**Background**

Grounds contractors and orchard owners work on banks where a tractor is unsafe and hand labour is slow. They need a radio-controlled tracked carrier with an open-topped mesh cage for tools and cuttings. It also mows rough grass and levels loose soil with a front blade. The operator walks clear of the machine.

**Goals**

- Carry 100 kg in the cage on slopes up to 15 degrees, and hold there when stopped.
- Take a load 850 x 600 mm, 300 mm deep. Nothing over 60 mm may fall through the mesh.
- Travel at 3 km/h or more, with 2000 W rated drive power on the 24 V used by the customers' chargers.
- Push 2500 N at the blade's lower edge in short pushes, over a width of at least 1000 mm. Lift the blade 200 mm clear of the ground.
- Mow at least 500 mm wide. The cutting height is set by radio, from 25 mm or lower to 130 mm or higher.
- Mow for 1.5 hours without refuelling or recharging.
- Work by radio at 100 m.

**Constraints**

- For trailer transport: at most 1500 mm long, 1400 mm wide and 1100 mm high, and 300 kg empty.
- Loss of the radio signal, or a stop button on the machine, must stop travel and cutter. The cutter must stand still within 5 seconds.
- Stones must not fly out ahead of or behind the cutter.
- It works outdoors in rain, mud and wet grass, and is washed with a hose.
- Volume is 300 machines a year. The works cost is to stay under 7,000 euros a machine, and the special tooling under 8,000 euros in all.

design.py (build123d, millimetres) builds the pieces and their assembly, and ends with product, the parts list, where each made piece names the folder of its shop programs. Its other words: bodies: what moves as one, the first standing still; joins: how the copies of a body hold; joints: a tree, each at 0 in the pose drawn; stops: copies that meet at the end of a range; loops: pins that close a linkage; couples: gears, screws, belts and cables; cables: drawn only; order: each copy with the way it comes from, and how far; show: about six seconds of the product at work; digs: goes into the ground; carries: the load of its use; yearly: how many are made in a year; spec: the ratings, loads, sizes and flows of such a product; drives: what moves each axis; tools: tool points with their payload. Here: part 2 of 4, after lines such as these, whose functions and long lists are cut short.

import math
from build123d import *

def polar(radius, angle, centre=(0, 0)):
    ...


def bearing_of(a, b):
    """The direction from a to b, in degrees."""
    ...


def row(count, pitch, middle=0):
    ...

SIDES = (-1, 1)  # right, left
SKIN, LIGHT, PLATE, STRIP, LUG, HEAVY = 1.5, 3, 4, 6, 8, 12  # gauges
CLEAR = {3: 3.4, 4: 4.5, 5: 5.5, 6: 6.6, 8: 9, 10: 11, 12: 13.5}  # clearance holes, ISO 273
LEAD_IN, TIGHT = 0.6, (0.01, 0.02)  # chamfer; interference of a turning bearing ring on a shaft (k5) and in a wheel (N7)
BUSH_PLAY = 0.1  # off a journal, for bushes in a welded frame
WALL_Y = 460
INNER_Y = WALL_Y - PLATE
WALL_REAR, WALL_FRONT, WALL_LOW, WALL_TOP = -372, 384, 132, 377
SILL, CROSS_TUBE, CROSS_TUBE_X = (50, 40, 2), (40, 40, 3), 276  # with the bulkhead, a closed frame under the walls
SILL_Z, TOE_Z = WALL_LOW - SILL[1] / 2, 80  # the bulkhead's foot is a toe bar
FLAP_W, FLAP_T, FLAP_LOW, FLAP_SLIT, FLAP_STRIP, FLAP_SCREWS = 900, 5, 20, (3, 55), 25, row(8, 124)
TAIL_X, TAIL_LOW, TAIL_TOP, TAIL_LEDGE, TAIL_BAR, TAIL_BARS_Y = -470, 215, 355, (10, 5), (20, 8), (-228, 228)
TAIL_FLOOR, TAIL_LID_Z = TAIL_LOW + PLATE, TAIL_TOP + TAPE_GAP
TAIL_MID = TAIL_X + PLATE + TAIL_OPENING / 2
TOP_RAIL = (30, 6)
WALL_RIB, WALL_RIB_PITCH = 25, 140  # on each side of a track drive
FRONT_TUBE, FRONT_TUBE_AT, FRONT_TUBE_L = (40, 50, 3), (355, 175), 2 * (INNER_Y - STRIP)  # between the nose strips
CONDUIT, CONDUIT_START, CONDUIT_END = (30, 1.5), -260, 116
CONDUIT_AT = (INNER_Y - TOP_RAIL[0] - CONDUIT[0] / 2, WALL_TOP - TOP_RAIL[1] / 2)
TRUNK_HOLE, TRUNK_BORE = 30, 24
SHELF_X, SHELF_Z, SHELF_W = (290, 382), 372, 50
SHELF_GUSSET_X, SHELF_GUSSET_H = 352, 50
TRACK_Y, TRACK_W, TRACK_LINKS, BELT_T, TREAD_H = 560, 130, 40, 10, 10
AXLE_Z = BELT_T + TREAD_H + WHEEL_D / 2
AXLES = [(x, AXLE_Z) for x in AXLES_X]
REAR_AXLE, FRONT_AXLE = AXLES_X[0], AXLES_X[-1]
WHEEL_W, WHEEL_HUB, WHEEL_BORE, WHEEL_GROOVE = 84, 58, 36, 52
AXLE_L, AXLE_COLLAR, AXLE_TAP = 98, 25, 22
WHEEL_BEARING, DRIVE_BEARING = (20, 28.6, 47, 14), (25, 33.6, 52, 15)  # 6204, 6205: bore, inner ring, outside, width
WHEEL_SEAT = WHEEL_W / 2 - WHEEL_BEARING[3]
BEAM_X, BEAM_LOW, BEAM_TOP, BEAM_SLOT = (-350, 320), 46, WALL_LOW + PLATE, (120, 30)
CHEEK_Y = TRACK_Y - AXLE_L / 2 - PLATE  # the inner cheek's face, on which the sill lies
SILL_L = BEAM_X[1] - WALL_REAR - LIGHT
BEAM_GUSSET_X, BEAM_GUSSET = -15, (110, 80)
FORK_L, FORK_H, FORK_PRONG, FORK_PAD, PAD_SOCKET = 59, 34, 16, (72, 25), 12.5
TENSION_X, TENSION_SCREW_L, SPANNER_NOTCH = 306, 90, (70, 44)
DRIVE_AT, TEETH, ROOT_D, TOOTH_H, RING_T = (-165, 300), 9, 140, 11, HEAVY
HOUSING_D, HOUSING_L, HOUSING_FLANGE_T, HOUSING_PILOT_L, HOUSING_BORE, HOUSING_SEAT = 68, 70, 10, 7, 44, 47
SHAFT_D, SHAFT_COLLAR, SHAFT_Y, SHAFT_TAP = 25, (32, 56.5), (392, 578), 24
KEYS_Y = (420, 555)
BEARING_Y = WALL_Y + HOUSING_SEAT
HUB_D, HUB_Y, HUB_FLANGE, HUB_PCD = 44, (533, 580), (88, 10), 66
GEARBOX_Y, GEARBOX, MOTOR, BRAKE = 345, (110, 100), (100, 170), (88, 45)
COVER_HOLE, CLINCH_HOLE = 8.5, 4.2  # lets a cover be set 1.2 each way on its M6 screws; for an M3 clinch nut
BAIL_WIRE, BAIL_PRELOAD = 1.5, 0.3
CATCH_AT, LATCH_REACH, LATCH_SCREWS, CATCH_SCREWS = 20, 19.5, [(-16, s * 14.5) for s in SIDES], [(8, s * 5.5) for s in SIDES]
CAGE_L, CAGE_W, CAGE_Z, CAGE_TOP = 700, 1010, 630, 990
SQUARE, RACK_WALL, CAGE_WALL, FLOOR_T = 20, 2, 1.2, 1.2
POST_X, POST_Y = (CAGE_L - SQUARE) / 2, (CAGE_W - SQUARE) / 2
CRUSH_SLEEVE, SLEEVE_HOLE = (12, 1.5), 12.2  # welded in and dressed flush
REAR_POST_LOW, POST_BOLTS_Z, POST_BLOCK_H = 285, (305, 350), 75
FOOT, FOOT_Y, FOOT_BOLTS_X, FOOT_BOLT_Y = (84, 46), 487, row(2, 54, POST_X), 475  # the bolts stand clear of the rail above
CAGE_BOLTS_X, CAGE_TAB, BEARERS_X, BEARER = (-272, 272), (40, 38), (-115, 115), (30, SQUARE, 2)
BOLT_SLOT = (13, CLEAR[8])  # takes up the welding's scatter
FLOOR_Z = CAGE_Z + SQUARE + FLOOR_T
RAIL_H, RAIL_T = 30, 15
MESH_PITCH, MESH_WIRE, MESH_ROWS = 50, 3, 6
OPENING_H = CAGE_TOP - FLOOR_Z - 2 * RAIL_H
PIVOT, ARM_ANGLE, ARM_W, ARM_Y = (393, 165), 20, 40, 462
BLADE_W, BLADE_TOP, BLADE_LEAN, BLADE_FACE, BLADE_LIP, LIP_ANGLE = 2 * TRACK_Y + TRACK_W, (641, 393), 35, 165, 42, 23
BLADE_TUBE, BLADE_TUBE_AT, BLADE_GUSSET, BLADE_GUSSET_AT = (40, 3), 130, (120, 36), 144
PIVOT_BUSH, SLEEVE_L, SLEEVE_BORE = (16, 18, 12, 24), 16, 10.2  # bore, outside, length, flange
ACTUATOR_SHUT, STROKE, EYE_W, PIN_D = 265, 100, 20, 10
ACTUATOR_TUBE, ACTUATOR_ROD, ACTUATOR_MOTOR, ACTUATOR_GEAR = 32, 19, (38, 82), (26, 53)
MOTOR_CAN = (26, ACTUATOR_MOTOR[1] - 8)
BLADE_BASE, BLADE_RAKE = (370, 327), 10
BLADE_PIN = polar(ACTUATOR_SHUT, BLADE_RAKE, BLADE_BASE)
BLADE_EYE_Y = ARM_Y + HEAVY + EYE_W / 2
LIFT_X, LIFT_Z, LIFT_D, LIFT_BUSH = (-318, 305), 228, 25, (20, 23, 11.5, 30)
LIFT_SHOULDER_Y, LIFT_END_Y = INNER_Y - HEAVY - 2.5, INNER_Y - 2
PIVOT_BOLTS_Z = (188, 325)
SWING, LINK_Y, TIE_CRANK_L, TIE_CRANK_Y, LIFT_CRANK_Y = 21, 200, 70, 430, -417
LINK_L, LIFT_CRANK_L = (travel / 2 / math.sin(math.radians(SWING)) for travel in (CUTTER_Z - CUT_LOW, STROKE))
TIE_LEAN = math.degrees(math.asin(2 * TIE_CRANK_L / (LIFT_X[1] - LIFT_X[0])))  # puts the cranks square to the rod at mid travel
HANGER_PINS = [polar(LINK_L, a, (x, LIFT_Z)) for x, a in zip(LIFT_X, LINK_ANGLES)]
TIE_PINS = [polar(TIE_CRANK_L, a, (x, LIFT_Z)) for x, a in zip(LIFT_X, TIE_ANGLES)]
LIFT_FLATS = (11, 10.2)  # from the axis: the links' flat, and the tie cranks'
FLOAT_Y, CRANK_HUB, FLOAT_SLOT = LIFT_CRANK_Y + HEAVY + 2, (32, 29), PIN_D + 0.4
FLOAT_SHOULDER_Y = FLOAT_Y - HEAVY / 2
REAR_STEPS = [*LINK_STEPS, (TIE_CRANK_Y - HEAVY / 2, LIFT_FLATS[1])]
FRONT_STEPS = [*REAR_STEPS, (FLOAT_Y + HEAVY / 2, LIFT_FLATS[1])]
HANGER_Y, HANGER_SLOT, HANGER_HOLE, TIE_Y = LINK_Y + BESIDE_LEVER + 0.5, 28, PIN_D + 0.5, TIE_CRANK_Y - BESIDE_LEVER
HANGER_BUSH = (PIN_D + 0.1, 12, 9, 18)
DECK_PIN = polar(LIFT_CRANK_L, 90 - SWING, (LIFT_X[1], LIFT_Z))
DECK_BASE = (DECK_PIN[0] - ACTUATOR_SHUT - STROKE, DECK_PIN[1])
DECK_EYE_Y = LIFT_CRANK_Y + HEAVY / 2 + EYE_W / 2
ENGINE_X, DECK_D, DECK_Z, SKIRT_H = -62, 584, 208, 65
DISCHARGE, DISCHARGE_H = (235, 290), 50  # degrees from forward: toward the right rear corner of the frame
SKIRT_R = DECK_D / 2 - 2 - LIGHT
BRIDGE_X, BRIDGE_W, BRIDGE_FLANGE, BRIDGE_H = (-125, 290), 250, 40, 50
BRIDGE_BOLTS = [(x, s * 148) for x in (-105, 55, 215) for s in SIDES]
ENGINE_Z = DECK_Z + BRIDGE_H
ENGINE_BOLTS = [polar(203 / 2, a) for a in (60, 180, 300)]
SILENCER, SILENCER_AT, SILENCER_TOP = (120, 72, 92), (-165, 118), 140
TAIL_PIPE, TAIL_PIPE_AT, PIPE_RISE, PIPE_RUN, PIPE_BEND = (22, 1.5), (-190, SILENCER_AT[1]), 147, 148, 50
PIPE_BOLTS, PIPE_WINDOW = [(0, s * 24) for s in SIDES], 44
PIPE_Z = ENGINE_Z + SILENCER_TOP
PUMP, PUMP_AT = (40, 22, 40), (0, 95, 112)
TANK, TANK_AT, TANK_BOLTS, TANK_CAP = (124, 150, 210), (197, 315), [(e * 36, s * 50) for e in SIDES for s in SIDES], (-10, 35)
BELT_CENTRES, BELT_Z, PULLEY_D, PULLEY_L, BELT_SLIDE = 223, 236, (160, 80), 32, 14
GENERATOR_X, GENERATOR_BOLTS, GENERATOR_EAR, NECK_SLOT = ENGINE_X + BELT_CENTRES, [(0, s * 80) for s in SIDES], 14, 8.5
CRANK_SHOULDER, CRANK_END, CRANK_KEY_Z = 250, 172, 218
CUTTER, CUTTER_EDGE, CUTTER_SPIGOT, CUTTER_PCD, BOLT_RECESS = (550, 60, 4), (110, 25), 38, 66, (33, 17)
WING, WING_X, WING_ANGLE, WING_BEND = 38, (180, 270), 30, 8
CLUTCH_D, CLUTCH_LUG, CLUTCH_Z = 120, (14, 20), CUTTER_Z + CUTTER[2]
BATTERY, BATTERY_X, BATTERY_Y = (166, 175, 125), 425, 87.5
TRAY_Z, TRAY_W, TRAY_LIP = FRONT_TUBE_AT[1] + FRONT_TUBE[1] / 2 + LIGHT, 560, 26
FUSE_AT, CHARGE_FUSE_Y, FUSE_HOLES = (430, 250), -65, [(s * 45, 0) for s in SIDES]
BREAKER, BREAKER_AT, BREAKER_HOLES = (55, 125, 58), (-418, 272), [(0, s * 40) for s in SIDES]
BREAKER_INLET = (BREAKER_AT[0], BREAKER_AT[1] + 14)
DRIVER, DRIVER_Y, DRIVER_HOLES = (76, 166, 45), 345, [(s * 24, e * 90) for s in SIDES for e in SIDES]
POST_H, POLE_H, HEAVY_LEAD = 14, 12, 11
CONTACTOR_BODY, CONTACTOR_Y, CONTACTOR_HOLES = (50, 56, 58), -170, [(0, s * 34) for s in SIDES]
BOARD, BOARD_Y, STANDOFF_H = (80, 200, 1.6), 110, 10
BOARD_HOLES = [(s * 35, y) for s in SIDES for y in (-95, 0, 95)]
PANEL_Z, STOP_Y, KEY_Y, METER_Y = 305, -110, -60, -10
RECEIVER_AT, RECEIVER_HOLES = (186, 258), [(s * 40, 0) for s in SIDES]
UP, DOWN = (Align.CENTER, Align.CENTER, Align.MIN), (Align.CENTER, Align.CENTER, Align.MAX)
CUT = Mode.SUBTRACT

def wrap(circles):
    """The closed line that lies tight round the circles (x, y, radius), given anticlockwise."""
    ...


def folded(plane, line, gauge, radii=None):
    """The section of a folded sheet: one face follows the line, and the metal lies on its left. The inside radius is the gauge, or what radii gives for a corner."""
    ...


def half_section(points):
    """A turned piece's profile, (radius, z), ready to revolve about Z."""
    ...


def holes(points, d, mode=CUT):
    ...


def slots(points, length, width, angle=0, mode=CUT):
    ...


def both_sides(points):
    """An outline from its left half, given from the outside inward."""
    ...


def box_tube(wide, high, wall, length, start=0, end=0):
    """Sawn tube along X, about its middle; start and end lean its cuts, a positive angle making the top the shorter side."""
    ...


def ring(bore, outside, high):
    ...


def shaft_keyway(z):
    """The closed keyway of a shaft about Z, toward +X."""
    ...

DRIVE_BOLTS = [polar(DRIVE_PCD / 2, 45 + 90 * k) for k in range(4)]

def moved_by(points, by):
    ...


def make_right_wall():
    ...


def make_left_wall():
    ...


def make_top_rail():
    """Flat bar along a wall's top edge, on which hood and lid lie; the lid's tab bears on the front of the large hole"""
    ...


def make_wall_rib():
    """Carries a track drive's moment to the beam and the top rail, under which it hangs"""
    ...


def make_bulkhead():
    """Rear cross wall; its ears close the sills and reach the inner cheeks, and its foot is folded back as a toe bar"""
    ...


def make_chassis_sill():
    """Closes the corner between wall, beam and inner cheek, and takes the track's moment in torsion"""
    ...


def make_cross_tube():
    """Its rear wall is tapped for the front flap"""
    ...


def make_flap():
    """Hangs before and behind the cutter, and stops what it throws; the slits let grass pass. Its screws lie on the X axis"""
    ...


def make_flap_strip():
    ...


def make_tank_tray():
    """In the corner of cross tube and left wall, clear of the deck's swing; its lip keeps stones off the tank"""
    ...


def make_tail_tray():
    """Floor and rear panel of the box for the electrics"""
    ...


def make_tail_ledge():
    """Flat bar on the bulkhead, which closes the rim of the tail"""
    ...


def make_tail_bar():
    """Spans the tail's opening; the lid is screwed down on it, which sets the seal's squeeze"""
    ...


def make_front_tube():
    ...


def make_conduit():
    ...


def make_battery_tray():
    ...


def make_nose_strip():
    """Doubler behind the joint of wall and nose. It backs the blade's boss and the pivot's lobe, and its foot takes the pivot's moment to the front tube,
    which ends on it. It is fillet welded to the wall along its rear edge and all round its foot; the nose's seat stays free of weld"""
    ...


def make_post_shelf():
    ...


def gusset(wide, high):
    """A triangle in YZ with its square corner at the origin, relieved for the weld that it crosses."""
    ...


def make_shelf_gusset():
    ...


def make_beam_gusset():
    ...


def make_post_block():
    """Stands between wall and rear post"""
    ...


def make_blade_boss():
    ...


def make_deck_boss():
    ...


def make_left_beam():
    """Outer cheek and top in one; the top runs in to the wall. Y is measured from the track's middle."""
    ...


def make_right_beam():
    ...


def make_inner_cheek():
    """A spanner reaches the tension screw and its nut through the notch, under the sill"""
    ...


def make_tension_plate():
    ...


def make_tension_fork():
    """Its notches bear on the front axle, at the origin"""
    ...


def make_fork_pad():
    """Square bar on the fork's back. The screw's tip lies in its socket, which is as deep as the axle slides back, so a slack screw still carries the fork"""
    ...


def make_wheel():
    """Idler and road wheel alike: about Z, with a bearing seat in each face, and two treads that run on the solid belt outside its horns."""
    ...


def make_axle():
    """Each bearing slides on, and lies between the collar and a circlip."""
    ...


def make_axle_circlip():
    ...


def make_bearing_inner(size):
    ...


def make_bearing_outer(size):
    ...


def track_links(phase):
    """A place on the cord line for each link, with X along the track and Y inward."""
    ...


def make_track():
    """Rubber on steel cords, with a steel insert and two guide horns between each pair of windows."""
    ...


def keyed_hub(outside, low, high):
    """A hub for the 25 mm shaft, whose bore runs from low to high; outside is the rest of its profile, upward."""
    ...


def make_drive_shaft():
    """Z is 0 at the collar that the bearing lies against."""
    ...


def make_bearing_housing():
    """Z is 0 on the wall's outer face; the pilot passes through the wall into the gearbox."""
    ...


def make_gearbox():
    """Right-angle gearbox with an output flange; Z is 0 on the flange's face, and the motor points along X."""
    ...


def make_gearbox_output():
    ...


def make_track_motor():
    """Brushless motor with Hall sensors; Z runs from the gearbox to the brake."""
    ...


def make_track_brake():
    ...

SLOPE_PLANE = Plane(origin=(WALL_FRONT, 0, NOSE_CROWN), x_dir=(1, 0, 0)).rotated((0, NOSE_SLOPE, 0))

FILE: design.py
# The toggle latch is drawn shut: its back lies on Z = 0, the lever's pivot above X = 0, and the bail reaches along +X.

def make_latch_base():
    with BuildPart() as base:
        with BuildSketch():
            with Locations((-14, 0)):
                RectangleRounded(36, 10.6, 2)
            slots([(LATCH_SCREWS[0][0], 0)], 37, 9, 90, Mode.ADD)
            holes(LATCH_SCREWS, CLEAR[3])
        extrude(amount=1)
        with Locations(*[(0, s * 4.8, 1) for s in SIDES]):
            Box(8, 1, 10, align=UP)
        with Locations((0, 0, 7)):
            Cylinder(1.5, 14, rotation=(90, 0, 0))
        with Locations((-31.5, 0, 1)):
            Box(1, 6, 10.5, align=UP)  # the lever lies on it, past centre
    return base.part


def make_latch_lever():
    with BuildPart() as lever:
        with BuildSketch(Plane.XZ):
            add(Face(wrap([(-37, 11.5, 1), (-6, 5, 2.5), (0, 7, 5.5)])))
            holes([(0, 7)], 3.1)
            holes([(-6, 5)], BAIL_WIRE + 0.1)
        extrude(amount=6.5, both=True)
        with Locations((-15, 0, 11.5)):
            Box(60, 11, 12, align=DOWN, mode=CUT)
    return lever.part


def make_latch_bail():
    """Drawn before the hook stretches it."""
    reach = LATCH_REACH + BAIL_WIRE / 2 - BAIL_PRELOAD
    with BuildPart() as bail:
        with BuildLine(Plane.XY.offset(5)):
            FilletPolyline((-6, -2), (-6, -8), (reach, -8), (reach, 8), (-6, 8), (-6, 2), radius=BAIL_WIRE)
        with BuildSketch(Plane(origin=(-6, -2, 5), z_dir=(0, 1, 0))):
            Circle(BAIL_WIRE / 2)
        sweep()
    return bail.part


def make_latch_catch():
    """The bail bears on its hook at X = 0."""
    with BuildPart() as catch:
        with BuildSketch():
            with Locations((6, 0)):
                RectangleRounded(12.8, 20, 1.5)
            holes(CATCH_SCREWS, CLEAR[3])
        extrude(amount=1)
        extrude(folded(Plane.XZ, [(2, 1), (0, 1), (0, 7.5), (2.5, 7.5)], 1), amount=5.5, both=True)
    return catch.part


# ---------------------------------------------------------------- rack and cage

def rack_tube(length, start, end, bolts=()):
    """Cut to the middle of its mitres, with cross holes along Y for the crush sleeves."""
    with BuildPart() as tube:
        add(box_tube(SQUARE, SQUARE, RACK_WALL, length, start, end))
        if bolts:
            with BuildSketch(Plane.XZ):
                holes([(x, 0) for x in bolts], SLEEVE_HOLE, Mode.ADD)
            extrude(amount=SQUARE, both=True, mode=CUT)
    return tube.part


RACK_Z = CAGE_Z - SQUARE / 2
FOOT_Z = SHELF_Z + PLATE


def make_rack_rail():
    return rack_tube(2 * POST_X, -45, -45, CAGE_BOLTS_X)


def make_front_post():
    return rack_tube(RACK_Z - FOOT_Z, 0, -45)


def make_rear_post():
    return rack_tube(RACK_Z - REAR_POST_LOW, 0, -45, [z - (RACK_Z + REAR_POST_LOW) / 2 for z in POST_BOLTS_Z])


def make_crush_sleeve():
    return ring(CRUSH_SLEEVE[0] - 2 * CRUSH_SLEEVE[1], CRUSH_SLEEVE[0], SQUARE)


def make_post_foot():
    with BuildPart() as foot:
        with BuildSketch():
            with Locations((0, FOOT_Y - POST_Y)):
                RectangleRounded(*FOOT, 4)
            slots([(x - POST_X, FOOT_BOLT_Y - POST_Y) for x in FOOT_BOLTS_X], *BOLT_SLOT)
            holes([(0, 0)], 6)  # drains the post
        extrude(amount=PLATE)
    return foot.part


def make_base_side():
    return box_tube(SQUARE, SQUARE, CAGE_WALL, 2 * POST_X, -45, -45)


def make_base_end():
    return box_tube(SQUARE, SQUARE, CAGE_WALL, 2 * POST_Y, -45, -45)


def make_bearer():
    """Under the floor"""
    return box_tube(*BEARER, END_PANEL)


def make_cage_floor():
    with BuildPart() as floor:
        with BuildSketch():
            RectangleRounded(CAGE_L, CAGE_W, 1)
        extrude(amount=FLOOR_T)
    return floor.part


def make_cage_tab():
    """Hangs inside a rack rail"""
    with BuildPart() as tab:
        with BuildSketch(Plane.XZ):
            with Locations((0, 6)):
                RectangleRounded(*CAGE_TAB, 4)
            slots([(0, 0)], *BOLT_SLOT)
        extrude(amount=LIGHT / 2, both=True)
    return tab.part


CORNER_H = CAGE_TOP - RAIL_H - FLOOR_Z - FLOOR_T
SIDE_PANEL, END_PANEL = CAGE_L - 2 * SQUARE, CAGE_W - 2 * SQUARE


def make_corner_post():
    return box_tube(SQUARE, SQUARE, CAGE_WALL, CORNER_H)


def cap(long, wide):
    with BuildPart() as piece:
        with BuildSketch():
            RectangleRounded(long, wide, 1.5 * CAGE_WALL)
        extrude(amount=FLOOR_T)
    return piece.part


def make_corner_cap():
    return cap(SQUARE, SQUARE)


def make_rail_cap():
    return cap(40, RAIL_T)


def make_side_sill():
    return box_tube(RAIL_T, RAIL_H, CAGE_WALL, SIDE_PANEL)


def make_end_sill():
    return box_tube(RAIL_T, RAIL_H, CAGE_WALL, END_PANEL)


def make_side_rail():
    return box_tube(RAIL_T, RAIL_H, CAGE_WALL, SIDE_PANEL - RAIL_H, 45, 45)


def make_end_rail():
    return box_tube(RAIL_T, RAIL_H, CAGE_WALL, END_PANEL - RAIL_H, 45, 45)


def make_stile():
    return box_tube(RAIL_T, RAIL_H, CAGE_WALL, OPENING_H)


def make_mesh(panel):
    """Welded wire mesh, trimmed to the opening of a panel, in XZ."""
    wide = panel - 2 * RAIL_H
    with BuildPart() as mesh:
        with BuildSketch(Plane.XY):
            holes([(x, 0.42 * MESH_WIRE) for x in row(round(wide / MESH_PITCH - 0.6), MESH_PITCH)], MESH_WIRE, Mode.ADD)
        extrude(amount=OPENING_H / 2, both=True)
        with BuildSketch(Plane.YZ):
            holes([(-0.42 * MESH_WIRE, z) for z in row(MESH_ROWS, MESH_PITCH)], MESH_WIRE, Mode.ADD)
        extrude(amount=wide / 2, both=True)
    return mesh.part


# ---------------------------------------------------------------- blade

def on_blade(down, behind=0):
    """The point so far down the blade's face from its top edge, and so far behind that face."""
    return polar(-behind, BLADE_LEAN, polar(down, BLADE_LEAN - 90, BLADE_TOP))


def make_blade():
    with BuildPart() as blade:
        edge = polar(BLADE_LIP, BLADE_LEAN - 90 + LIP_ANGLE, on_blade(BLADE_FACE))
        extrude(folded(Plane.XZ, [edge, on_blade(BLADE_FACE), on_blade(0)], PLATE), amount=BLADE_W / 2, both=True)
    return blade.part


def make_push_arm():
    """The arm, and the rib behind the blade that the actuator pulls on."""
    with BuildPart() as arm:
        with BuildSketch(Plane.XZ):
            with Locations(Location(PIVOT, ARM_ANGLE)):
                Circle(ARM_W / 2)
                Rectangle(400, ARM_W, align=(Align.MIN, Align.CENTER))
            add(Face(wrap([(*BLADE_PIN, 13), (*on_blade(BLADE_TUBE_AT, 24), 28), (*on_blade(30, -4), 20)])))
            with Locations(Location(on_blade(0, PLATE), BLADE_LEAN)):
                Rectangle(200, 600, align=(Align.MIN, Align.CENTER), mode=CUT)
            holes([PIVOT], PIVOT_BUSH[1])
            holes([BLADE_PIN], 8)
        extrude(amount=HEAVY / 2, both=True)
    return arm.part


def make_blade_tube():
    return box_tube(BLADE_TUBE[0], BLADE_TUBE[0], BLADE_TUBE[1], 2 * ARM_Y)


def make_blade_gusset():
    """Carries the blade's end beyond the arm"""
    return gusset(*BLADE_GUSSET)


def make_pivot_sleeve():
    with BuildPart() as sleeve:
        Cylinder((PIVOT_BUSH[0] - BUSH_PLAY) / 2, SLEEVE_L, align=UP)
        chamfer(sleeve.edges().group_by(Axis.Z)[-1], 0.3)
        Cylinder(SLEEVE_BORE / 2, SLEEVE_L, align=UP, mode=CUT)
    return sleeve.part


def make_bush(size):
    """Flanged dry bush; the flange's underside lies on Z = 0."""
    bore, outside, length, flange = size
    wall = (outside - bore) / 2
    with BuildPart() as bush:
        revolve(half_section([(bore / 2, wall - length), (outside / 2 - 0.2, wall - length), (outside / 2, wall - length + 0.6), (outside / 2, 0), (flange / 2, 0),
                              (flange / 2, wall), (bore / 2 + 0.5, wall), (bore / 2, wall - 0.5)]), Axis.Z)
    return bush.part


# The actuator lies along +X from its rear pin, with the pins along Y and the motor on top.

def make_actuator_housing():
    start, end = ACTUATOR_GEAR
    mouth = ACTUATOR_SHUT - 18
    with BuildPart() as housing:
        with BuildSketch(Plane.YZ.offset(start)):
            slots([(0, ACTUATOR_MOTOR[0] / 2)], 2 * ACTUATOR_MOTOR[0] + 4, ACTUATOR_MOTOR[0] + 4, 90, Mode.ADD)
        extrude(amount=end - start)
        fillet(housing.faces().filter_by(Axis.X).edges(), 2.5)
        with BuildSketch(Plane.XZ):
            slots([(start / 2, 0)], start + 22, 22, 0, Mode.ADD)
            holes([(0, 0)], PIN_D + 0.2)
        extrude(amount=EYE_W / 2 - 0.1, both=True)
        with Locations(Location((end, 0, 0), (0, 90, 0))):
            Cylinder(ACTUATOR_TUBE / 2, mouth - end, align=UP)
            with Locations((0, 0, mouth - end)):
                Cylinder(ACTUATOR_TUBE / 2 + 1, 14, align=DOWN)  # cap with the wiper
            Cylinder(ACTUATOR_ROD / 2 + 0.1, mouth, align=UP, mode=CUT)
            with Locations((-ACTUATOR_MOTOR[0], 0, 0)):
                Cylinder(ACTUATOR_MOTOR[0] / 2, MOTOR_CAN[0], align=UP)  # first gear stage
                Cylinder(ACTUATOR_MOTOR[0] / 2 - 2, MOTOR_CAN[1], align=UP)
                with Locations((0, 0, MOTOR_CAN[1])):
                    Cone(ACTUATOR_MOTOR[0] / 2, ACTUATOR_MOTOR[0] / 2 - 1, 7, align=UP)  # end cap
                    Cylinder(6, 9, align=UP)
    return housing.part


def make_actuator_can():
    with BuildPart() as motor:
        with Locations(Location((ACTUATOR_GEAR[1] + MOTOR_CAN[0], 0, ACTUATOR_MOTOR[0]), (0, 90, 0))):
            add(ring(ACTUATOR_MOTOR[0] - 4, ACTUATOR_MOTOR[0], MOTOR_CAN[1] - MOTOR_CAN[0]))
    return motor.part


def make_actuator_rod():
    """Its pin is the origin."""
    with BuildPart() as rod:
        with Locations(Location((10, 0, 0), (0, 90, 0))):
            Cylinder(ACTUATOR_ROD / 2, ACTUATOR_SHUT + 10 - ACTUATOR_GEAR[1] - 1, align=DOWN)
        chamfer(rod.faces().sort_by(Axis.X)[-1].edges(), 2)
        Cylinder(PIN_D / 2 + 0.1, 2 * ACTUATOR_ROD, rotation=(90, 0, 0), mode=CUT)
    return rod.part


# ---------------------------------------------------------------- deck lift

def lift_shaft(right_shoulder, steps):
    """About Z, which points left. Stepped flats toward +X clock the levers, and stop them."""
    with BuildPart() as shaft:
        Cylinder((LIFT_BUSH[0] - BUSH_PLAY) / 2, 2 * LIFT_END_Y)
        chamfer(shaft.edges().filter_by(GeomType.CIRCLE), LEAD_IN)
        with Locations((0, 0, right_shoulder)):
            Cylinder(LIFT_D / 2, LIFT_SHOULDER_Y - right_shoulder, align=UP)
        for step, flat in steps:
            with Locations((flat, 0, step)):
                Box(LIFT_D, LIFT_D, LIFT_END_Y, align=(Align.MIN, Align.CENTER, Align.MIN if step > 0 else Align.MAX), mode=CUT)
    return shaft.part


def make_rear_lift_shaft():
    return lift_shaft(-LIFT_SHOULDER_Y, REAR_STEPS)


def make_front_lift_shaft():
    """The lift crank turns freely on its long journal."""
    return lift_shaft(FLOAT_SHOULDER_Y, FRONT_STEPS)


def lever(length, flat, angle):
    """Welded on a lift shaft, whose flat lies at that angle to it, and tapped at its tip for a shoulder screw."""
    with BuildSketch() as seat:
        Circle(LIFT_D / 2 + 0.15)
        with Locations(Location((0, 0), angle) * Pos(flat + 0.1, 0)):
            Rectangle(LIFT_D, LIFT_D, align=(Align.MIN, Align.CENTER), mode=CUT)
    with BuildPart() as piece:
        with BuildSketch(Plane.XZ):
            add(Face(wrap([(0, 0, 23), (length, 0, 13)])))
            add(seat.sketch, mode=CUT)
            holes([(length, 0)], 8)
        extrude(amount=HEAVY / 2, both=True)
    return piece.part


def make_swing_link():
    return lever(LINK_L, LIFT_FLATS[0], 0)


def make_tie_crank():
    """Two carry the tie rod, and a third the pin by which the lift crank raises the deck."""
    return lever(TIE_CRANK_L, LIFT_FLATS[1], 90 - TIE_LEAN)


def make_lift_crank():
    """The deck's weight keeps the float pin at the rear end of its slot; a hump lifts the deck along the slot, over the whole stroke."""
    ends = [polar(TIE_CRANK_L, TIE_LEAN - turn) for turn in (2 * SWING, 0)]
    play = math.degrees((FLOAT_SLOT - PIN_D) / 2 / TIE_CRANK_L)
    path = Edge.make_three_point_arc(*[polar(TIE_CRANK_L, TIE_LEAN - turn) for turn in (2 * SWING - play, SWING, play)])
    with BuildPart() as crank:
        with BuildSketch(Plane.XZ):
            add(Face(wrap([(0, 0, 26), (*ends[0], 17), (LIFT_CRANK_L, 0, 13), (*ends[1], 17)])))
            holes([(0, 0)], CRANK_HUB[0] + 0.3)
            holes([(LIFT_CRANK_L, 0)], 8)
            SlotArc(path, FLOAT_SLOT, mode=CUT)
        extrude(amount=HEAVY / 2, both=True)
    return crank.part


def make_crank_hub():
    """Welded in the lift crank, with a bush in each end."""
    with BuildPart() as hub:
        add(ring(LIFT_BUSH[1], *CRANK_HUB))
        chamfer(hub.edges().filter_by(GeomType.CIRCLE).filter_by(lambda e: e.radius < CRANK_HUB[0] / 2 - 1), LEAD_IN)
    return hub.part


def make_tie_rod():
    length = math.dist(*TIE_PINS)
    with BuildPart() as rod:
        with BuildSketch(Plane.XZ):
            slots([(length / 2, 0)], length + 26, 26, 0, Mode.ADD)
            holes([(0, 0), (length, 0)], PIN_D + 0.1)
        extrude(amount=LUG / 2, both=True)
    return rod.part


def make_pivot_plate():
    low, high = (z - LIFT_Z for z in PIVOT_BOLTS_Z)
    with BuildPart() as plate:
        with BuildSketch(Plane.XZ):
            add(Face(wrap([(0, low, 13), (0, 0, 22)])))
            add(Face(wrap([(0, 0, 22), (0, high, 13)])))
            holes([(0, 0)], LIFT_BUSH[1])
            holes([(0, low), (0, high)], 8)
        extrude(amount=HEAVY / 2, both=True)
    return plate.part


# ---------------------------------------------------------------- deck, engine and cutter

def make_deck_top():
    with BuildPart() as top:
        with BuildSketch():
            Circle(DECK_D / 2)
            holes([(0, 0)], CLUTCH_D + 2)
            Rectangle(CLUTCH_D / 2 + CLUTCH_LUG[0] + 1, CLUTCH_LUG[1] + 0.6, align=(Align.MAX, Align.CENTER), mode=CUT)  # keeps the clutch's field from turning
            holes(BRIDGE_BOLTS, CLEAR[8])
        extrude(amount=-LIGHT)
    return top.part


def make_deck_skirt():
    """A rolled ring with a welded seam at its rear, and a notch through which the clippings leave."""
    with BuildPart() as skirt:
        with BuildSketch(Plane.XZ):
            with Locations((SKIRT_R, 0)):
                Rectangle(LIGHT, SKIRT_H, align=(Align.MIN, Align.MAX))
        revolve(axis=Axis.Z)
        with BuildSketch(Plane.XY.offset(-SKIRT_H)):
            Polygon((0, 0), *[polar(DECK_D, angle) for angle in DISCHARGE], align=None)
        extrude(amount=DISCHARGE_H, mode=CUT)
    return skirt.part


def make_deck_hanger():
    """The rear link's pin turns in its bush, and the front link's runs in its slot."""
    (rear, high), (front, _) = HANGER_PINS
    slot = (front - HANGER_SLOT / 2 + 2, high)
    with BuildPart() as hanger:
        with BuildSketch(Plane.XZ) as outline:
            Polygon((rear - 45, DECK_Z), (front - 25, DECK_Z), (front + 20, high - 16), (front + 20, high + 16), (front - 46, high + 16), (front - 100, DECK_Z + 22),
                    (rear + 55, DECK_Z + 22), (rear + 15, high + 16), (rear - 15, high + 16), align=None)
            fillet(outline.vertices().filter_by(lambda v: v.Y > DECK_Z + 1), 10)
            holes([(rear, high)], HANGER_BUSH[1])
            slots([slot], HANGER_SLOT + 3 + PIN_D, HANGER_HOLE)
        extrude(amount=LUG / 2, both=True)
    return hanger.part


def make_engine_bridge():
    """Carries engine and generator, and guards the belt. The crankshaft is its origin."""
    with BuildPart() as bridge:
        leg = BRIDGE_W / 2 - PLATE
        hat = both_sides([(BRIDGE_W / 2 + BRIDGE_FLANGE, 0), (leg, 0), (leg, BRIDGE_H - PLATE)])
        extrude(folded(Plane.YZ.offset(BRIDGE_X[0]), hat, PLATE), amount=BRIDGE_X[1] - BRIDGE_X[0])
        with BuildSketch():
            holes([(0, 0)], 60.4, Mode.ADD)
            holes(ENGINE_BOLTS + BRIDGE_BOLTS, CLEAR[8], Mode.ADD)
            slots(moved_by(GENERATOR_BOLTS, (BELT_CENTRES, 0)), 2 * BELT_SLIDE + 2 * NECK_SLOT, NECK_SLOT, 0, Mode.ADD)
            slots([(BELT_CENTRES, 0)], 2 * BELT_SLIDE + 40.4, 40.4, 0, Mode.ADD)
        extrude(amount=BRIDGE_H, mode=CUT)
    return bridge.part


def make_cutter():
    """Turns clockwise seen from above; the leading edges are bevelled, and a wing behind each lifts the grass and blows the clippings out."""
    long, wide, thick = CUTTER
    with BuildPart() as cutter:
        with BuildSketch():
            Rectangle(long, wide)
            holes([(0, 0)], CUTTER_SPIGOT + 0.3)
            holes([(s * CUTTER_PCD / 2, 0) for s in SIDES], CLEAR[8])
        extrude(amount=thick)
        run = thick / math.tan(math.radians(CUTTER_EDGE[1]))
        for s in SIDES:
            with BuildSketch(Plane.YZ.offset(s * long / 2)):
                Polygon((-s * wide / 2, 0), (-s * wide / 2, thick), (s * (run - wide / 2), thick), align=None)
            extrude(amount=-s * CUTTER_EDGE[0], mode=CUT)
        root = (wide / 2 + 2 * thick, 0)
        wing = extrude(folded(Plane.YZ.offset(WING_X[0]), [(0, 0), root, polar(WING - 2 * thick, WING_ANGLE, root)], thick, {root: WING_BEND}),
                       amount=WING_X[1] - WING_X[0], mode=Mode.PRIVATE)
        with PolarLocations(0, 2):
            add(wing)
    return cutter.part


# The clutch-brake: its coil draws the output against the rotor, and without current springs press the output on the field's brake face.
# Z is 0 on the face that the cutter lies on. Its bearings and springs are left off

def make_clutch_rotor():
    low, high = BOLT_RECESS[1] - CUTTER[2], CRANK_SHOULDER - PULLEY_L - CLUTCH_Z
    with BuildPart() as rotor:
        keyed_hub([(20, low), (20, 32), (55, 32), (55, 42), (20, 42), (20, high - 1.9), (24, high - 1.9), (24, high)], low, high)
    return rotor.part


def make_clutch_output():
    """The crank's bolt and washer lie in its recess, clear of the ground."""
    low, flange, spigot, thick = -CUTTER[2], HUB_FLANGE[0] / 2, CUTTER_SPIGOT / 2, HUB_FLANGE[1]
    recess, seat = BOLT_RECESS[0] / 2, low + BOLT_RECESS[1] - 0.2
    with BuildPart() as output:
        revolve(half_section([(recess, low), (spigot - LEAD_IN, low), (spigot, low + LEAD_IN), (spigot, 0), (flange, 0), (flange, thick), (28, thick), (28, 22),
                              (55, 22), (55, 32), (20.1, 32), (20.1, seat), (recess, seat)]), Axis.Z)
        with Locations(*[(s * CUTTER_PCD / 2, 0) for s in SIDES]):
            Cylinder(4, thick, align=UP, mode=CUT)
    return output.part


def make_clutch_field():
    outside = CLUTCH_D / 2
    with BuildPart() as field:
        revolve(half_section([(20.1, 42.1), (55.5, 42.1), (55.5, 22), (outside, 22), (outside, 61), (outside - 1, 62), (20.1, 62)]), Axis.Z)
        with Locations((-outside, 0, DECK_Z - CLUTCH_Z)):
            Box(2 * CLUTCH_LUG[0], CLUTCH_LUG[1], 14)
    return field.part


# The engine's origin is the crankshaft at the mounting face; its cylinder points to the rear.

def make_engine():
    with BuildPart() as engine:
        with BuildSketch():
            Circle(92)
            for x, y in ENGINE_BOLTS:
                add(Face(wrap([(0, 0, 50), (x, y, 12)])))
        extrude(amount=24)
        Cylinder(86, 150, align=UP)
        Cylinder(30, PLATE + 2, align=DOWN)  # pilot with the oil seal
        with Locations(Location((0, 0, 95), (0, -90, 0))):
            Cylinder(42, 200, align=UP)
            with Locations(*[(0, 0, z) for z in row(9, 9, 140)]):
                Box(104, 104, 3)
            with Locations((0, 0, 184)):
                Box(100, 96, 26, align=UP)  # head
                Box(76, 66, 51, align=UP)  # valve cover
        with Locations((-190, 0, 95)):
            Cylinder(14, 170, rotation=(90, 0, 0))  # inlet and exhaust pipes
        with BuildSketch(Plane.XY.offset(SILENCER_TOP)):
            with Locations(SILENCER_AT):
                RectangleRounded(*SILENCER[:2], 18)
        extrude(amount=-SILENCER[2])
        with Locations((*TAIL_PIPE_AT, SILENCER_TOP)):
            Cylinder(TAIL_PIPE[0] / 2 - TAIL_PIPE[1], 40, align=DOWN, mode=CUT)  # outlet
            with Locations(*PIPE_BOLTS):
                Cylinder(3, 12, align=DOWN, mode=CUT)
        with Locations(PUMP_AT):
            Box(*PUMP)
        with Locations(Plane(origin=(50, 50, 50), z_dir=(2, 1.2, 0.9))):
            Cylinder(9, 205, align=UP)  # oil filler, which ends under the lid
            with Locations((0, 0, 205)):
                Cylinder(13, 14, align=UP)
        with Locations(*ENGINE_BOLTS):
            Cylinder(4, 22, align=UP, mode=CUT)
        with Locations((0, 0, -PLATE - 2)):
            Cylinder(15.1, 66, align=UP, mode=CUT)
    return engine.part


def make_engine_shroud():
    """Fan shroud, fan guard and air cleaner."""
    with BuildPart() as shroud:
        with BuildSketch(Plane.XY.offset(150)):
            add(Face(wrap([(0, 0, 118), (-150, 0, 62)])))
        extrude(amount=66)
        fillet(shroud.faces().sort_by(Axis.Z)[-1].edges(), 16)
        with Locations((0, 0, 216)):
            Cone(88, 78, 44, align=UP)
            with Locations((0, 0, 44)):
                with PolarLocations(52, 14):
                    Box(34, 8, 12, mode=CUT)
        with BuildSketch(Plane.XY.offset(62)):
            with Locations((-160, -120)):
                RectangleRounded(120, 70, 16)
        extrude(amount=135)
        with Locations((-130, -75, 175)):
            Box(50, 50, 30)
    return shroud.part


def make_fuel_tank():
    """Its cap lies under the lid, close to the machine's left side and far from silencer and generator."""
    with BuildPart() as tank:
        Box(*TANK, align=UP)
        fillet(tank.edges(), 12)
        with Locations((*TANK_CAP, TANK[2])):
            Cylinder(22, 15, align=UP)
            with Locations((0, 0, 15)):
                Cylinder(28, 20, align=UP)
        with Locations(*TANK_BOLTS):
            Cylinder(3, 12, align=UP, mode=CUT)
    return tank.part


def make_tail_pipe():
    """Rises from the silencer, and blows rearward into the open, over the tail."""
    with BuildPart() as pipe:
        with BuildLine(Plane.XZ):
            FilletPolyline((0, 0), (0, PIPE_RISE), (-PIPE_RUN, PIPE_RISE), radius=PIPE_BEND)
        with BuildSketch():
            Circle(TAIL_PIPE[0] / 2)
            Circle(TAIL_PIPE[0] / 2 - TAIL_PIPE[1], mode=CUT)
        sweep()
    return pipe.part


def make_pipe_flange():
    with BuildPart() as flange:
        with BuildSketch():
            add(Face(wrap([(*PIPE_BOLTS[0], 9), (0, 0, 18)])))
            add(Face(wrap([(0, 0, 18), (*PIPE_BOLTS[1], 9)])))
            holes([(0, 0)], TAIL_PIPE[0] + 0.3)
            holes(PIPE_BOLTS, CLEAR[6])
        extrude(amount=LIGHT)
    return flange.part


def make_crankshaft():
    with BuildPart() as shaft:
        with Locations((0, 0, CRANK_SHOULDER - ENGINE_Z)):
            Cylinder(SHAFT_D / 2 - 0.01, CRANK_SHOULDER - CRANK_END, align=DOWN)
            chamfer(shaft.edges().group_by(Axis.Z)[0], 1)
            Cylinder(15, 60 + ENGINE_Z - CRANK_SHOULDER - 0.2, align=UP)
        shaft_keyway(CRANK_KEY_Z - ENGINE_Z)
        with Locations((0, 0, CRANK_END - ENGINE_Z)):
            Cylinder(5, 30, align=UP, mode=CUT)
    return shaft.part


BELT_TOP, BELT_W, BELT_H, BELT_FLANK = 3.3, 13, 8, math.tan(math.radians(20))  # section A


def pulley_rim(d):
    """The rim of a pulley for one A belt, upward, about the groove's middle."""
    top = d / 2 + BELT_TOP
    return [(top, -10), (top, -BELT_W / 2), (top - 12, 12 * BELT_FLANK - BELT_W / 2), (top - 12, BELT_W / 2 - 12 * BELT_FLANK), (top, BELT_W / 2), (top, 10)]


def make_engine_pulley():
    high, web = CRANK_SHOULDER - BELT_Z, PULLEY_D[0] / 2 - 16
    with BuildPart() as pulley:
        low = high - PULLEY_L
        keyed_hub([(24, low), (24, -3), (web, -3), (web, -10), *pulley_rim(PULLEY_D[0]), (web, 10), (web, 3), (24, 3), (24, high)], low, high)
    return pulley.part

def make_generator():
    with BuildPart() as generator:
        with BuildSketch():
            slots([(0, 0)], math.dist(*GENERATOR_BOLTS) + 26, 26, 90, Mode.ADD)
        extrude(amount=GENERATOR_EAR)
        Cylinder(62, 20, align=UP)
        with BuildSketch(Plane.XY.offset(20)):
            Circle(58)
            with PolarLocations(59, 18):
                Rectangle(6, 5)
        extrude(amount=78)
        with Locations((0, 0, 98)):
            Cylinder(62, 22, align=UP)
            Box(60, 70, 30, align=UP)  # regulator and terminals
        Cylinder(20, PLATE, align=DOWN)
        with Locations(*GENERATOR_BOLTS):
            Cylinder(CLEAR[8] / 2, GENERATOR_EAR, align=UP, mode=CUT)
            Cylinder(6, 2, align=UP, mode=CUT)
        with Locations((0, 0, -PLATE)):
            Cylinder(8.6, 50, align=UP, mode=CUT)
    return generator.part


def make_generator_shaft():
    with BuildPart() as shaft:
        with Locations((0, 0, BELT_Z - ENGINE_Z - 18)):
            Cylinder(7, 8, align=UP)
        with Locations((0, 0, BELT_Z - ENGINE_Z - 10)):
            Cylinder(8.5, 45.8 - BELT_Z + ENGINE_Z + 10, align=UP)
    return shaft.part


def make_generator_pulley():
    """With its nut, as it comes on the generator."""
    with BuildPart() as pulley:
        revolve(half_section([(8.5, 10), (8.5, -10), *pulley_rim(PULLEY_D[1])]), Axis.Z)
        with BuildSketch(Plane.XY.offset(-10)):
            RegularPolygon(11, 6, major_radius=False)
            holes([(0, 0)], 14)
        extrude(amount=-7)
    return pulley.part


def make_belt():
    path = wrap([(0, 0, PULLEY_D[0] / 2), (BELT_CENTRES, 0, PULLEY_D[1] / 2)])
    low = BELT_W / 2 - BELT_H * BELT_FLANK
    with BuildPart() as belt:
        with BuildSketch(Plane(origin=path @ 0, x_dir=(path @ 0).normalized(), z_dir=path % 0)):
            Polygon((BELT_TOP, -BELT_W / 2), (BELT_TOP, BELT_W / 2), (BELT_TOP - BELT_H, low), (BELT_TOP - BELT_H, -low), align=None)
        sweep(path=path)
    return belt.part


# ---------------------------------------------------------------- electrics

BATTERY_POSTS = [(-66, s * 62) for s in SIDES]


def make_battery():
    with BuildPart() as battery:
        Box(*BATTERY, align=UP)
        fillet(battery.edges(), 4)
        with Locations(*[(x, y, BATTERY[2]) for x, y in BATTERY_POSTS]):
            Cylinder(7, POLE_H, align=UP)
    return battery.part


def footed_box(size, points, screw, ears):
    """A case on Z = 0 with a 2 mm mounting plate."""
    with BuildSketch() as plate:
        RectangleRounded(*ears, 4)
        holes(points, CLEAR[screw])
    extrude(plate.sketch, amount=2)
    Box(*size, align=UP)


def make_fuse():
    with BuildPart() as fuse:
        footed_box((76, 30, 26), FUSE_HOLES, 5, (104, 30))
        with Locations(*[(s * 25, 0, 26) for s in SIDES]):
            Cylinder(7, 8, align=UP)
    return fuse.part


def make_driver():
    """It has two terminal blocks at each end."""
    with BuildPart() as driver:
        footed_box(DRIVER, DRIVER_HOLES, 4, (DRIVER[0], DRIVER[1] + 28))
        with Locations(*[(x, 0, DRIVER[2]) for x in row(8, 9)]):
            Box(4, 110, 8, mode=CUT)
        with Locations(*[(x, s * (DRIVER[1] / 2 - 10), DRIVER[2]) for x in (-22.5, 15.5) for s in SIDES]):
            Box(25, 20, POST_H, align=UP)
    return driver.part


def make_contactor():
    with BuildPart() as contactor:
        footed_box(CONTACTOR_BODY, CONTACTOR_HOLES, 4, (30, 80))
        with Locations(*[(0, s * 14, CONTACTOR_BODY[2]) for s in SIDES]):
            Cylinder(7, POST_H, align=UP)
    return contactor.part


def make_receiver():
    """Sealed, with a stub aerial; its lead leaves through a gasket on its back."""
    with BuildPart() as receiver:
        footed_box((64, 44, 20), RECEIVER_HOLES, 4, (92, 24))
        with Locations(Location((20, 22, 11), (-90, 0, 0))):
            Cylinder(4.5, 60, align=UP)
    return receiver.part


def make_breaker_box():
    """Weatherproof box with the main breaker. Z is 0 on the wall; its screws lie under the flap."""
    with BuildPart() as box:
        Box(*BREAKER, align=UP)
        fillet(box.edges().filter_by(Axis.Z), 4)
        with Locations((0, BREAKER_INLET[1] - BREAKER_AT[1])):
            Cylinder(TRUNK_HOLE / 2 + 3, 3, align=UP, mode=CUT)  # cable entry
        with Locations((0, -4, BREAKER[2])):
            Box(BREAKER[0] - 10, 98, 6, align=DOWN, mode=CUT)
            with Locations((0, 0, -6)):
                Box(34, 12, 5, align=UP)  # the breaker's handle
        with Locations(*[(s * 17, 52, BREAKER[2]) for s in SIDES]):
            Cylinder(3.5, 2, align=DOWN, mode=CUT)
        with Locations(*BREAKER_HOLES):
            Cylinder(CLEAR[4] / 2, 2, align=UP, mode=CUT)
            with Locations((0, 0, 2)):
                Cylinder(4.8, BREAKER[2], align=UP, mode=CUT)
    return box.part


def make_breaker_flap():
    with BuildPart() as flap:
        with Locations((0, -4, BREAKER[2])):
            Box(BREAKER[0] - 6, 102, 7, align=UP)
        fillet(flap.faces().sort_by(Axis.Z)[-1].edges(), 3)
    return flap.part


def make_control_board():
    with BuildPart() as board:
        with BuildSketch():
            Rectangle(*BOARD[:2])
            holes(BOARD_HOLES, 3.2)
        extrude(amount=BOARD[2])
    return board.part


def make_standoff():
    with BuildPart() as standoff:
        with BuildSketch():
            RegularPolygon(2.75, 6, major_radius=False)
        extrude(amount=STANDOFF_H)
        Cylinder(1.5, PLATE, align=DOWN)
        with Locations((0, 0, STANDOFF_H)):
            Cylinder(1.5, 7, align=DOWN, mode=CUT)
    return standoff.part


# Panel parts for the 22.3 mm hole of IEC 60947-5-1: the panel's face is Z = 0.

def panel_barrel(bezel, high):
    Cylinder(bezel / 2, high, align=UP)
    Cylinder(11, 15, align=DOWN)
    Box(2.8, 12.6, 2, align=(Align.CENTER, Align.MAX, Align.MAX))  # lug for the hole's notch


def make_stop_button():
    with BuildPart() as button:
        panel_barrel(29.5, 11)
        Cylinder(9, 22, align=UP)
        with Locations((0, 0, 20)):
            Cylinder(20, 19, align=UP)
        fillet(button.edges().group_by(Axis.Z)[-1], 9)
    return button.part


def make_key_switch():
    with BuildPart() as switch:
        panel_barrel(30, 9)
        chamfer(switch.edges().group_by(Axis.Z)[-1], 1.5)
        Box(2, 8, 24, align=UP)
        with BuildSketch(Plane.YZ):
            with Locations((0, 32)):
                RectangleRounded(24, 20, 7)
        extrude(amount=1, both=True)
    return switch.part


def make_voltmeter():
    with BuildPart() as meter:
        panel_barrel(29, 12)
        chamfer(meter.edges().group_by(Axis.Z)[-1], 1.5)
        Cylinder(10, 40, align=DOWN)
    return meter.part


def make_panel_nut():
    with BuildPart() as nut:
        with BuildSketch(Plane.XY.offset(-PLATE)):
            Circle(14.5)
            with PolarLocations(14.5, 12):
                Circle(1.4, mode=CUT)
            holes([(0, 0)], 22)
        extrude(amount=-6)
    return nut.part


def make_contact_block():
    with BuildPart() as block:
        with Locations((0, 0, -15)):
            Box(30, 30, 6, align=DOWN)
            with Locations((0, 0, -6)):
                Box(20, 38, 26, align=DOWN)
    return block.part


def make_grommet(hole, bore, panel):
    with BuildPart() as grommet:
        seat, barb, flange = hole / 2, hole / 2 + 0.8, hole / 2 + 2.5
        revolve(half_section([(bore / 2, 2), (bore / 2, -panel - 3), (seat - 0.5, -panel - 3), (barb, -panel), (seat, -panel), (seat, 0), (flange, 0), (flange, 2)]), Axis.Z)
    return grommet.part


# ---------------------------------------------------------------- standard fasteners

FLANGE_HEADS = {6: (10, 6.6, 14.2), 8: (13, 8.1, 18), 10: (15, 9.2, 22.3)}  # DIN 6921: flats, height, flange
ROUND_HEADS = {3: (5.6, 2.4), 4: (8, 3.1), 5: (9.5, 2.75), 6: (10.5, 3.3), 8: (14, 4.4)}  # ISO 7045 to M4, ISO 7380 above
NUTS = {5: (8, 4.7, 6.2), 6: (10, 5.2, 7), 8: (13, 6.8, 9.2), 10: (16, 8.4, 11.4), 12: (18, 10.8, 14.4)}  # flats, height, height with the insert


def hexagon(flats, high):
    with BuildSketch() as outline:
        RegularPolygon(flats / 2, 6, major_radius=False)
    extrude(outline.sketch, amount=high)


def make_flange_bolt(d, length):
    flats, high, flange = FLANGE_HEADS[d]
    with BuildPart() as bolt:
        hexagon(flats, high)
        revolve(half_section([(0, -length), (d / 2 - 0.6, -length), (d / 2, 0.6 - length), (d / 2, 0),
                              (flange / 2, 0), (flange / 2, 1.2), (0.45 * flats, 2.6), (0, 2.6)]), Axis.Z)
    return bolt.part


def make_hex_bolt(d, length):
    with BuildPart() as bolt:
        hexagon(NUTS[d][0], 0.625 * d)
        Cylinder(d / 2, length, align=DOWN)
    return bolt.part


def make_coach_bolt():
    """DIN 603, M8 x 30; its square neck keeps it from turning in a slot."""
    with BuildPart() as bolt:
        Cylinder(10, 4.5, align=UP)
        fillet(bolt.edges().group_by(Axis.Z)[-1], 4)
        Box(8, 8, 5, align=DOWN)
        Cylinder(4, 30, align=DOWN)
    return bolt.part


def make_screw(d, length, flange=None):
    head, high = ROUND_HEADS[d]
    with BuildPart() as screw:
        Cylinder(head / 2, high, align=UP)
        fillet(screw.edges().group_by(Axis.Z)[-1], 0.8 * high)
        if flange:
            Cylinder(flange / 2, 1.2, align=UP)
        Cylinder(d / 2, length, align=DOWN)
        with BuildSketch(Plane.XY.offset(high)):
            RegularPolygon(0.3 * d, 6, major_radius=False)
        extrude(amount=-0.6 * high, mode=CUT)
    return screw.part


def make_nut(d, insert=True):
    flats, high, over = NUTS[d]
    with BuildPart() as nut:
        hexagon(flats, high)
        if insert:
            Cylinder(0.45 * flats, over, align=UP)
        Cylinder(d / 2, over, align=UP, mode=CUT)
    return nut.part


def make_clinch_nut():
    with BuildPart() as nut:
        revolve(half_section([(1.5, -0.9), (CLINCH_HOLE / 2, -0.9), (CLINCH_HOLE / 2, 0), (3.15, 0), (3.15, 1.5), (1.5, 1.5)]), Axis.Z)
    return nut.part


def make_shoulder_screw(length):
    """ISO 7379, 10 mm with an M8 thread; the shoulder's end lies on Z = 0."""
    with BuildPart() as screw:
        Cylinder(4, 13, align=DOWN)
        Cylinder(PIN_D / 2, length, align=UP)
        with Locations((0, 0, length)):
            Cylinder(8, 7, align=UP)
        with BuildSketch(Plane.XY.offset(length + 7)):
            RegularPolygon(2.5, 6, major_radius=False)
        extrude(amount=-4.2, mode=CUT)
    return screw.part


# ---------------------------------------------------------------- assembly

X, Y, Z = Vector(1, 0, 0), Vector(0, 1, 0), Vector(0, 0, 1)


def at(x, y, z, up=Z, along=None):
    """The place whose Z axis points up, and whose X axis points along."""
    return Plane((x, y, z), x_dir=along or (Y if abs(up.X) > 0.9 else X), z_dir=up).location


def across(point, y, way, angle=0):
    """At (x, z) and y, with Z along way * Y and X at that angle above forward."""
    return at(point[0], y, point[1], way * Y, Vector(math.cos(math.radians(angle)), 0, math.sin(math.radians(angle))))


def upright(point, y, angle=0):
    """For a piece that is drawn in XZ: at (x, z) and y, with X at that angle above forward."""
    return Pos(point[0], y, point[1]) * Rot(0, -angle, 0)


SPROCKET_ANGLE = bearing_of(DRIVE_AT, tuple(max(track_links(0), key=lambda link: link.position.Y).position))
WHEELS = [across(axle, s * TRACK_Y, 1) for s in SIDES for axle in AXLES]
IDLERS, ROAD_WHEELS = [WHEELS[k] for k in (0, 3, 4, 7)], [WHEELS[k] for k in (1, 2, 5, 6)]
WHEEL_FACES = [wheel_at * at(0, 0, 0, way * Z) for wheel_at in WHEELS for way in SIDES]
MOTORS = [at(DRIVE_AT[0] + GEARBOX[0] / 2, s * GEARBOX_Y, DRIVE_AT[1], X) for s in SIDES]
ACTUATORS = [upright(BLADE_BASE, s * BLADE_EYE_Y, BLADE_RAKE) for s in SIDES] + [upright(DECK_BASE, DECK_EYE_Y)]
RODS = [upright(BLADE_PIN, s * BLADE_EYE_Y, BLADE_RAKE) for s in SIDES] + [upright(DECK_PIN, DECK_EYE_Y)]
ACTUATOR_PINS = [eye * at(0, -way * EYE_W / 2, 0, way * Y) for eyes in (ACTUATORS, RODS) for eye, way in zip(eyes, (-1, 1, 1))]
LINK_PINS = [across(pin, s * (LINK_Y + HEAVY / 2), s) for pin in HANGER_PINS for s in SIDES] + [across(pin, TIE_CRANK_Y - HEAVY / 2, -1) for pin in TIE_PINS]
LIFT_CRANK = across((LIFT_X[1], LIFT_Z), LIFT_CRANK_Y + HEAVY / 2, -1)
LIFT_BUSHES = [across((x, LIFT_Z), s * (INNER_Y - HEAVY), -s) for x in LIFT_X for s in SIDES] + [LIFT_CRANK * at(0, 0, 0, -Z), LIFT_CRANK * Pos(0, 0, CRANK_HUB[1])]
FLAPS = [at(WALL_REAR + LIGHT, 0, SILL_Z, X, Y), at(CROSS_TUBE_X - CROSS_TUBE[0] / 2, 0, SILL_Z, -X, -Y)]
PIPE, CLUTCH = Pos(ENGINE_X + TAIL_PIPE_AT[0], TAIL_PIPE_AT[1], PIPE_Z), Pos(ENGINE_X, 0, CLUTCH_Z)
BEHIND_BLADE = -Vector(math.cos(math.radians(BLADE_LEAN)), 0, math.sin(math.radians(BLADE_LEAN)))
LATCH, CATCH = (SLOPE_PLANE.location * at(x, 0, SKIN, Z, -X) for x in (CATCH_AT + LATCH_REACH, CATCH_AT))
SIDE_PANELS, END_PANELS = [at(0, s * POST_Y, FLOOR_Z) for s in SIDES], [at(s * POST_X, 0, FLOOR_Z, Z, Y) for s in SIDES]
PANELS = [(panel, SIDE_PANEL) for panel in SIDE_PANELS] + [(panel, END_PANEL) for panel in END_PANELS]
CORNERS = [(e * POST_X, s * POST_Y) for s in SIDES for e in SIDES]
RACK_BOLTS = [(x, RACK_Z) for x in CAGE_BOLTS_X] + [(-POST_X, z) for z in POST_BOLTS_Z]
OPENING_Z, RAIL_Z = RAIL_H + OPENING_H / 2, 1.5 * RAIL_H + OPENING_H
DRIVERS = [Pos(TAIL_MID, s * DRIVER_Y, TAIL_FLOOR) for s in SIDES]
CONTACTOR, FUSE, CHARGE_FUSE = Pos(TAIL_MID, CONTACTOR_Y, TAIL_FLOOR), Pos(*FUSE_AT, TRAY_Z), at(TAIL_MID, CHARGE_FUSE_Y, TAIL_FLOOR, Z, Y)
BOARD_AT = Pos(TAIL_MID, BOARD_Y, TAIL_FLOOR + STANDOFF_H)
RECEIVER, BREAKER_BOX = at(TAIL_X, *RECEIVER_AT, -X, -Y), across(BREAKER_AT, -WALL_Y, -1)
STOP, KEY_SWITCH, METER = (at(TAIL_X, y, PANEL_Z, -X) for y in (STOP_Y, KEY_Y, METER_Y))
BATTERIES = [Pos(BATTERY_X, s * BATTERY_Y, TRAY_Z) for s in SIDES]


def copies(piece, places):
    return [place * piece for place in places]


def on_each(places, points, z):
    return [place * Pos(x, y, z) for place in places for x, y in points]


def drive_places(y, angle=0):
    return [across(DRIVE_AT, s * y, s, angle) for s in SIDES]


LATCH_HOLES = on_each([LATCH], LATCH_SCREWS, 0) + on_each([CATCH], CATCH_SCREWS, 0)
KEYED = [place for y in KEYS_Y for place in drive_places(y, SPROCKET_ANGLE)] + [Pos(ENGINE_X, 0, CRANK_KEY_Z)]

if __name__ == "__main__":
    m8x16, m8x20, m8x30, m10x25 = make_flange_bolt(8, 16), make_flange_bolt(8, 20), make_flange_bolt(8, 30), make_flange_bolt(10, 25)
    m6x12, m5x12 = make_flange_bolt(6, 12), make_screw(5, 12)
    m3x6, m4x6, cover_screw, m8_nut = make_screw(3, 6), make_screw(4, 6), make_screw(6, 8, flange=13.6), make_nut(8)
    assembly = Compound(children=[
        Pos(0, PLATE / 2 - WALL_Y, 0) * make_right_wall(),  # Right wall-1
        Pos(0, WALL_Y - PLATE / 2, 0) * make_left_wall(),  # Left wall-1
        *[at(0, s * INNER_Y, WALL_TOP - TOP_RAIL[1] / 2, s * Z) * make_top_rail() for s in SIDES],  # Top rail
        *[at(x, s * INNER_Y, WALL_TOP - TOP_RAIL[1], Z, s * X) * make_wall_rib() for s in SIDES for x in row(2, WALL_RIB_PITCH, DRIVE_AT[0])],  # Wall rib
        Pos(0, 0, 0) * make_bulkhead(),  # Bulkhead-1
        Pos(0, 0, 0) * make_tail_tray(),  # Tail tray-1
        at(WALL_REAR - TAIL_LEDGE[0] / 2, 0, TAIL_TOP - TAIL_LEDGE[1] / 2, Z, Y) * make_tail_ledge(),  # Tail ledge-1
        *[Pos(TAIL_MID, y, TAIL_LID_Z - TAIL_BAR[1] / 2) * make_tail_bar() for y in TAIL_BARS_Y],  # Tail bar
        at(FRONT_TUBE_AT[0], 0, FRONT_TUBE_AT[1], Z, Y) * make_front_tube(),  # Front tube-1
        at(CONDUIT_START, *CONDUIT_AT, X) * make_conduit(),  # Conduit-1
        Pos(0, 0, 0) * make_battery_tray(),  # Battery tray-1
        *[Pos(0, s * (INNER_Y - STRIP / 2), 0) * make_nose_strip() for s in SIDES],  # Nose strip
        *[at(0, s * (WALL_Y + SHELF_W / 2), SHELF_Z - LUG / 2, s * Z) * make_post_shelf() for s in SIDES],  # Post shelf
        *[at(SHELF_GUSSET_X, s * WALL_Y, SHELF_Z - LUG, -Z, -s * X) * make_shelf_gusset() for s in SIDES],  # Shelf gusset
        *[Pos(-POST_X, s * (POST_Y - SQUARE / 2 + WALL_Y) / 2, sum(POST_BOLTS_Z) / 2) * make_post_block() for s in SIDES],  # Post block
        *[across(BLADE_BASE, s * WALL_Y, s) * make_blade_boss() for s in SIDES],  # Blade boss
        across(DECK_BASE, -INNER_Y, 1) * make_deck_boss(),  # Deck boss-1
        *[Pos(BEAM_X[1] - SILL_L / 2, s * (CHEEK_Y - SILL[0] / 2), SILL_Z) * make_chassis_sill() for s in SIDES],  # Chassis sill
        at(CROSS_TUBE_X, 0, SILL_Z, Z, Y) * make_cross_tube(),  # Cross tube-1
        Pos(0, 0, 0) * make_tank_tray(),  # Tank tray-1
        Pos(0, -TRACK_Y, 0) * make_right_beam(),  # Right beam-1
        Pos(0, TRACK_Y, 0) * make_left_beam(),  # Left beam-1
        *[Pos(0, s * (CHEEK_Y + PLATE / 2), 0) * make_inner_cheek() for s in SIDES],  # Inner cheek
        *[at(BEAM_GUSSET_X, s * WALL_Y, BEAM_TOP, Z, s * X) * make_beam_gusset() for s in SIDES],  # Beam gusset
        *[Pos(TENSION_X, s * TRACK_Y, AXLE_Z) * make_tension_plate() for s in SIDES],  # Tension plate
        *copies(make_flap(), FLAPS),  # Flap
        *copies(make_flap_strip(), on_each(FLAPS, [(0, 0)], FLAP_T)),  # Flap strip
        *copies(m5x12, on_each(FLAPS, [(x, 0) for x in FLAP_SCREWS], FLAP_T + LIGHT)),  # Flap screw

        *copies(make_wheel(), IDLERS),  # Idler
        *copies(make_wheel(), ROAD_WHEELS),  # Road wheel
        *copies(make_axle(), WHEELS),  # Axle
        *[face * Pos(0, 0, WHEEL_SEAT) * make_bearing_inner(WHEEL_BEARING) for face in WHEEL_FACES],  # Wheel bearing inner
        *[face * Pos(0, 0, WHEEL_SEAT) * make_bearing_outer(WHEEL_BEARING) for face in WHEEL_FACES],  # Wheel bearing outer
        *copies(make_axle_circlip(), on_each(WHEEL_FACES, [(0, 0)], WHEEL_W / 2)),  # Axle circlip
        *copies(make_flange_bolt(10, 20), on_each(WHEEL_FACES, [(0, 0)], AXLE_L / 2 + PLATE)),  # Axle bolt
        *[Pos(FRONT_AXLE, s * TRACK_Y, AXLE_Z) * make_tension_fork() for s in SIDES],  # Tension fork
        *[Pos(FRONT_AXLE - FORK_L - FORK_PAD[1] / 2, s * TRACK_Y, AXLE_Z) * make_fork_pad() for s in SIDES],  # Fork pad
        *[at(FRONT_AXLE - FORK_L - TENSION_SCREW_L, s * TRACK_Y, AXLE_Z, -X) * make_hex_bolt(12, TENSION_SCREW_L) for s in SIDES],  # Tension screw
        *[at(TENSION_X - HEAVY / 2, s * TRACK_Y, AXLE_Z, -X) * make_nut(12, insert=False) for s in SIDES],  # Tension nut
        *copies(make_track(), [Pos(0, s * TRACK_Y, 0) for s in SIDES]),  # Track

        *copies(make_gearbox(), drive_places(INNER_Y)),  # Gearbox
        *copies(make_gearbox_output(), drive_places(INNER_Y, SPROCKET_ANGLE)),  # Gearbox output
        *copies(make_track_motor(), MOTORS),  # Track motor
        *copies(make_track_brake(), on_each(MOTORS, [(0, 0)], MOTOR[1])),  # Track brake
        *copies(make_bearing_housing(), drive_places(WALL_Y)),  # Bearing housing
        *copies(m8x30, on_each(drive_places(WALL_Y), DRIVE_BOLTS, HOUSING_FLANGE_T)),  # Housing bolt
        *copies(make_drive_shaft(), drive_places(BEARING_Y, SPROCKET_ANGLE)),  # Drive shaft
        *copies(make_bearing_inner(DRIVE_BEARING), drive_places(BEARING_Y)),  # Drive bearing inner
        *copies(make_bearing_outer(DRIVE_BEARING), drive_places(BEARING_Y)),  # Drive bearing outer
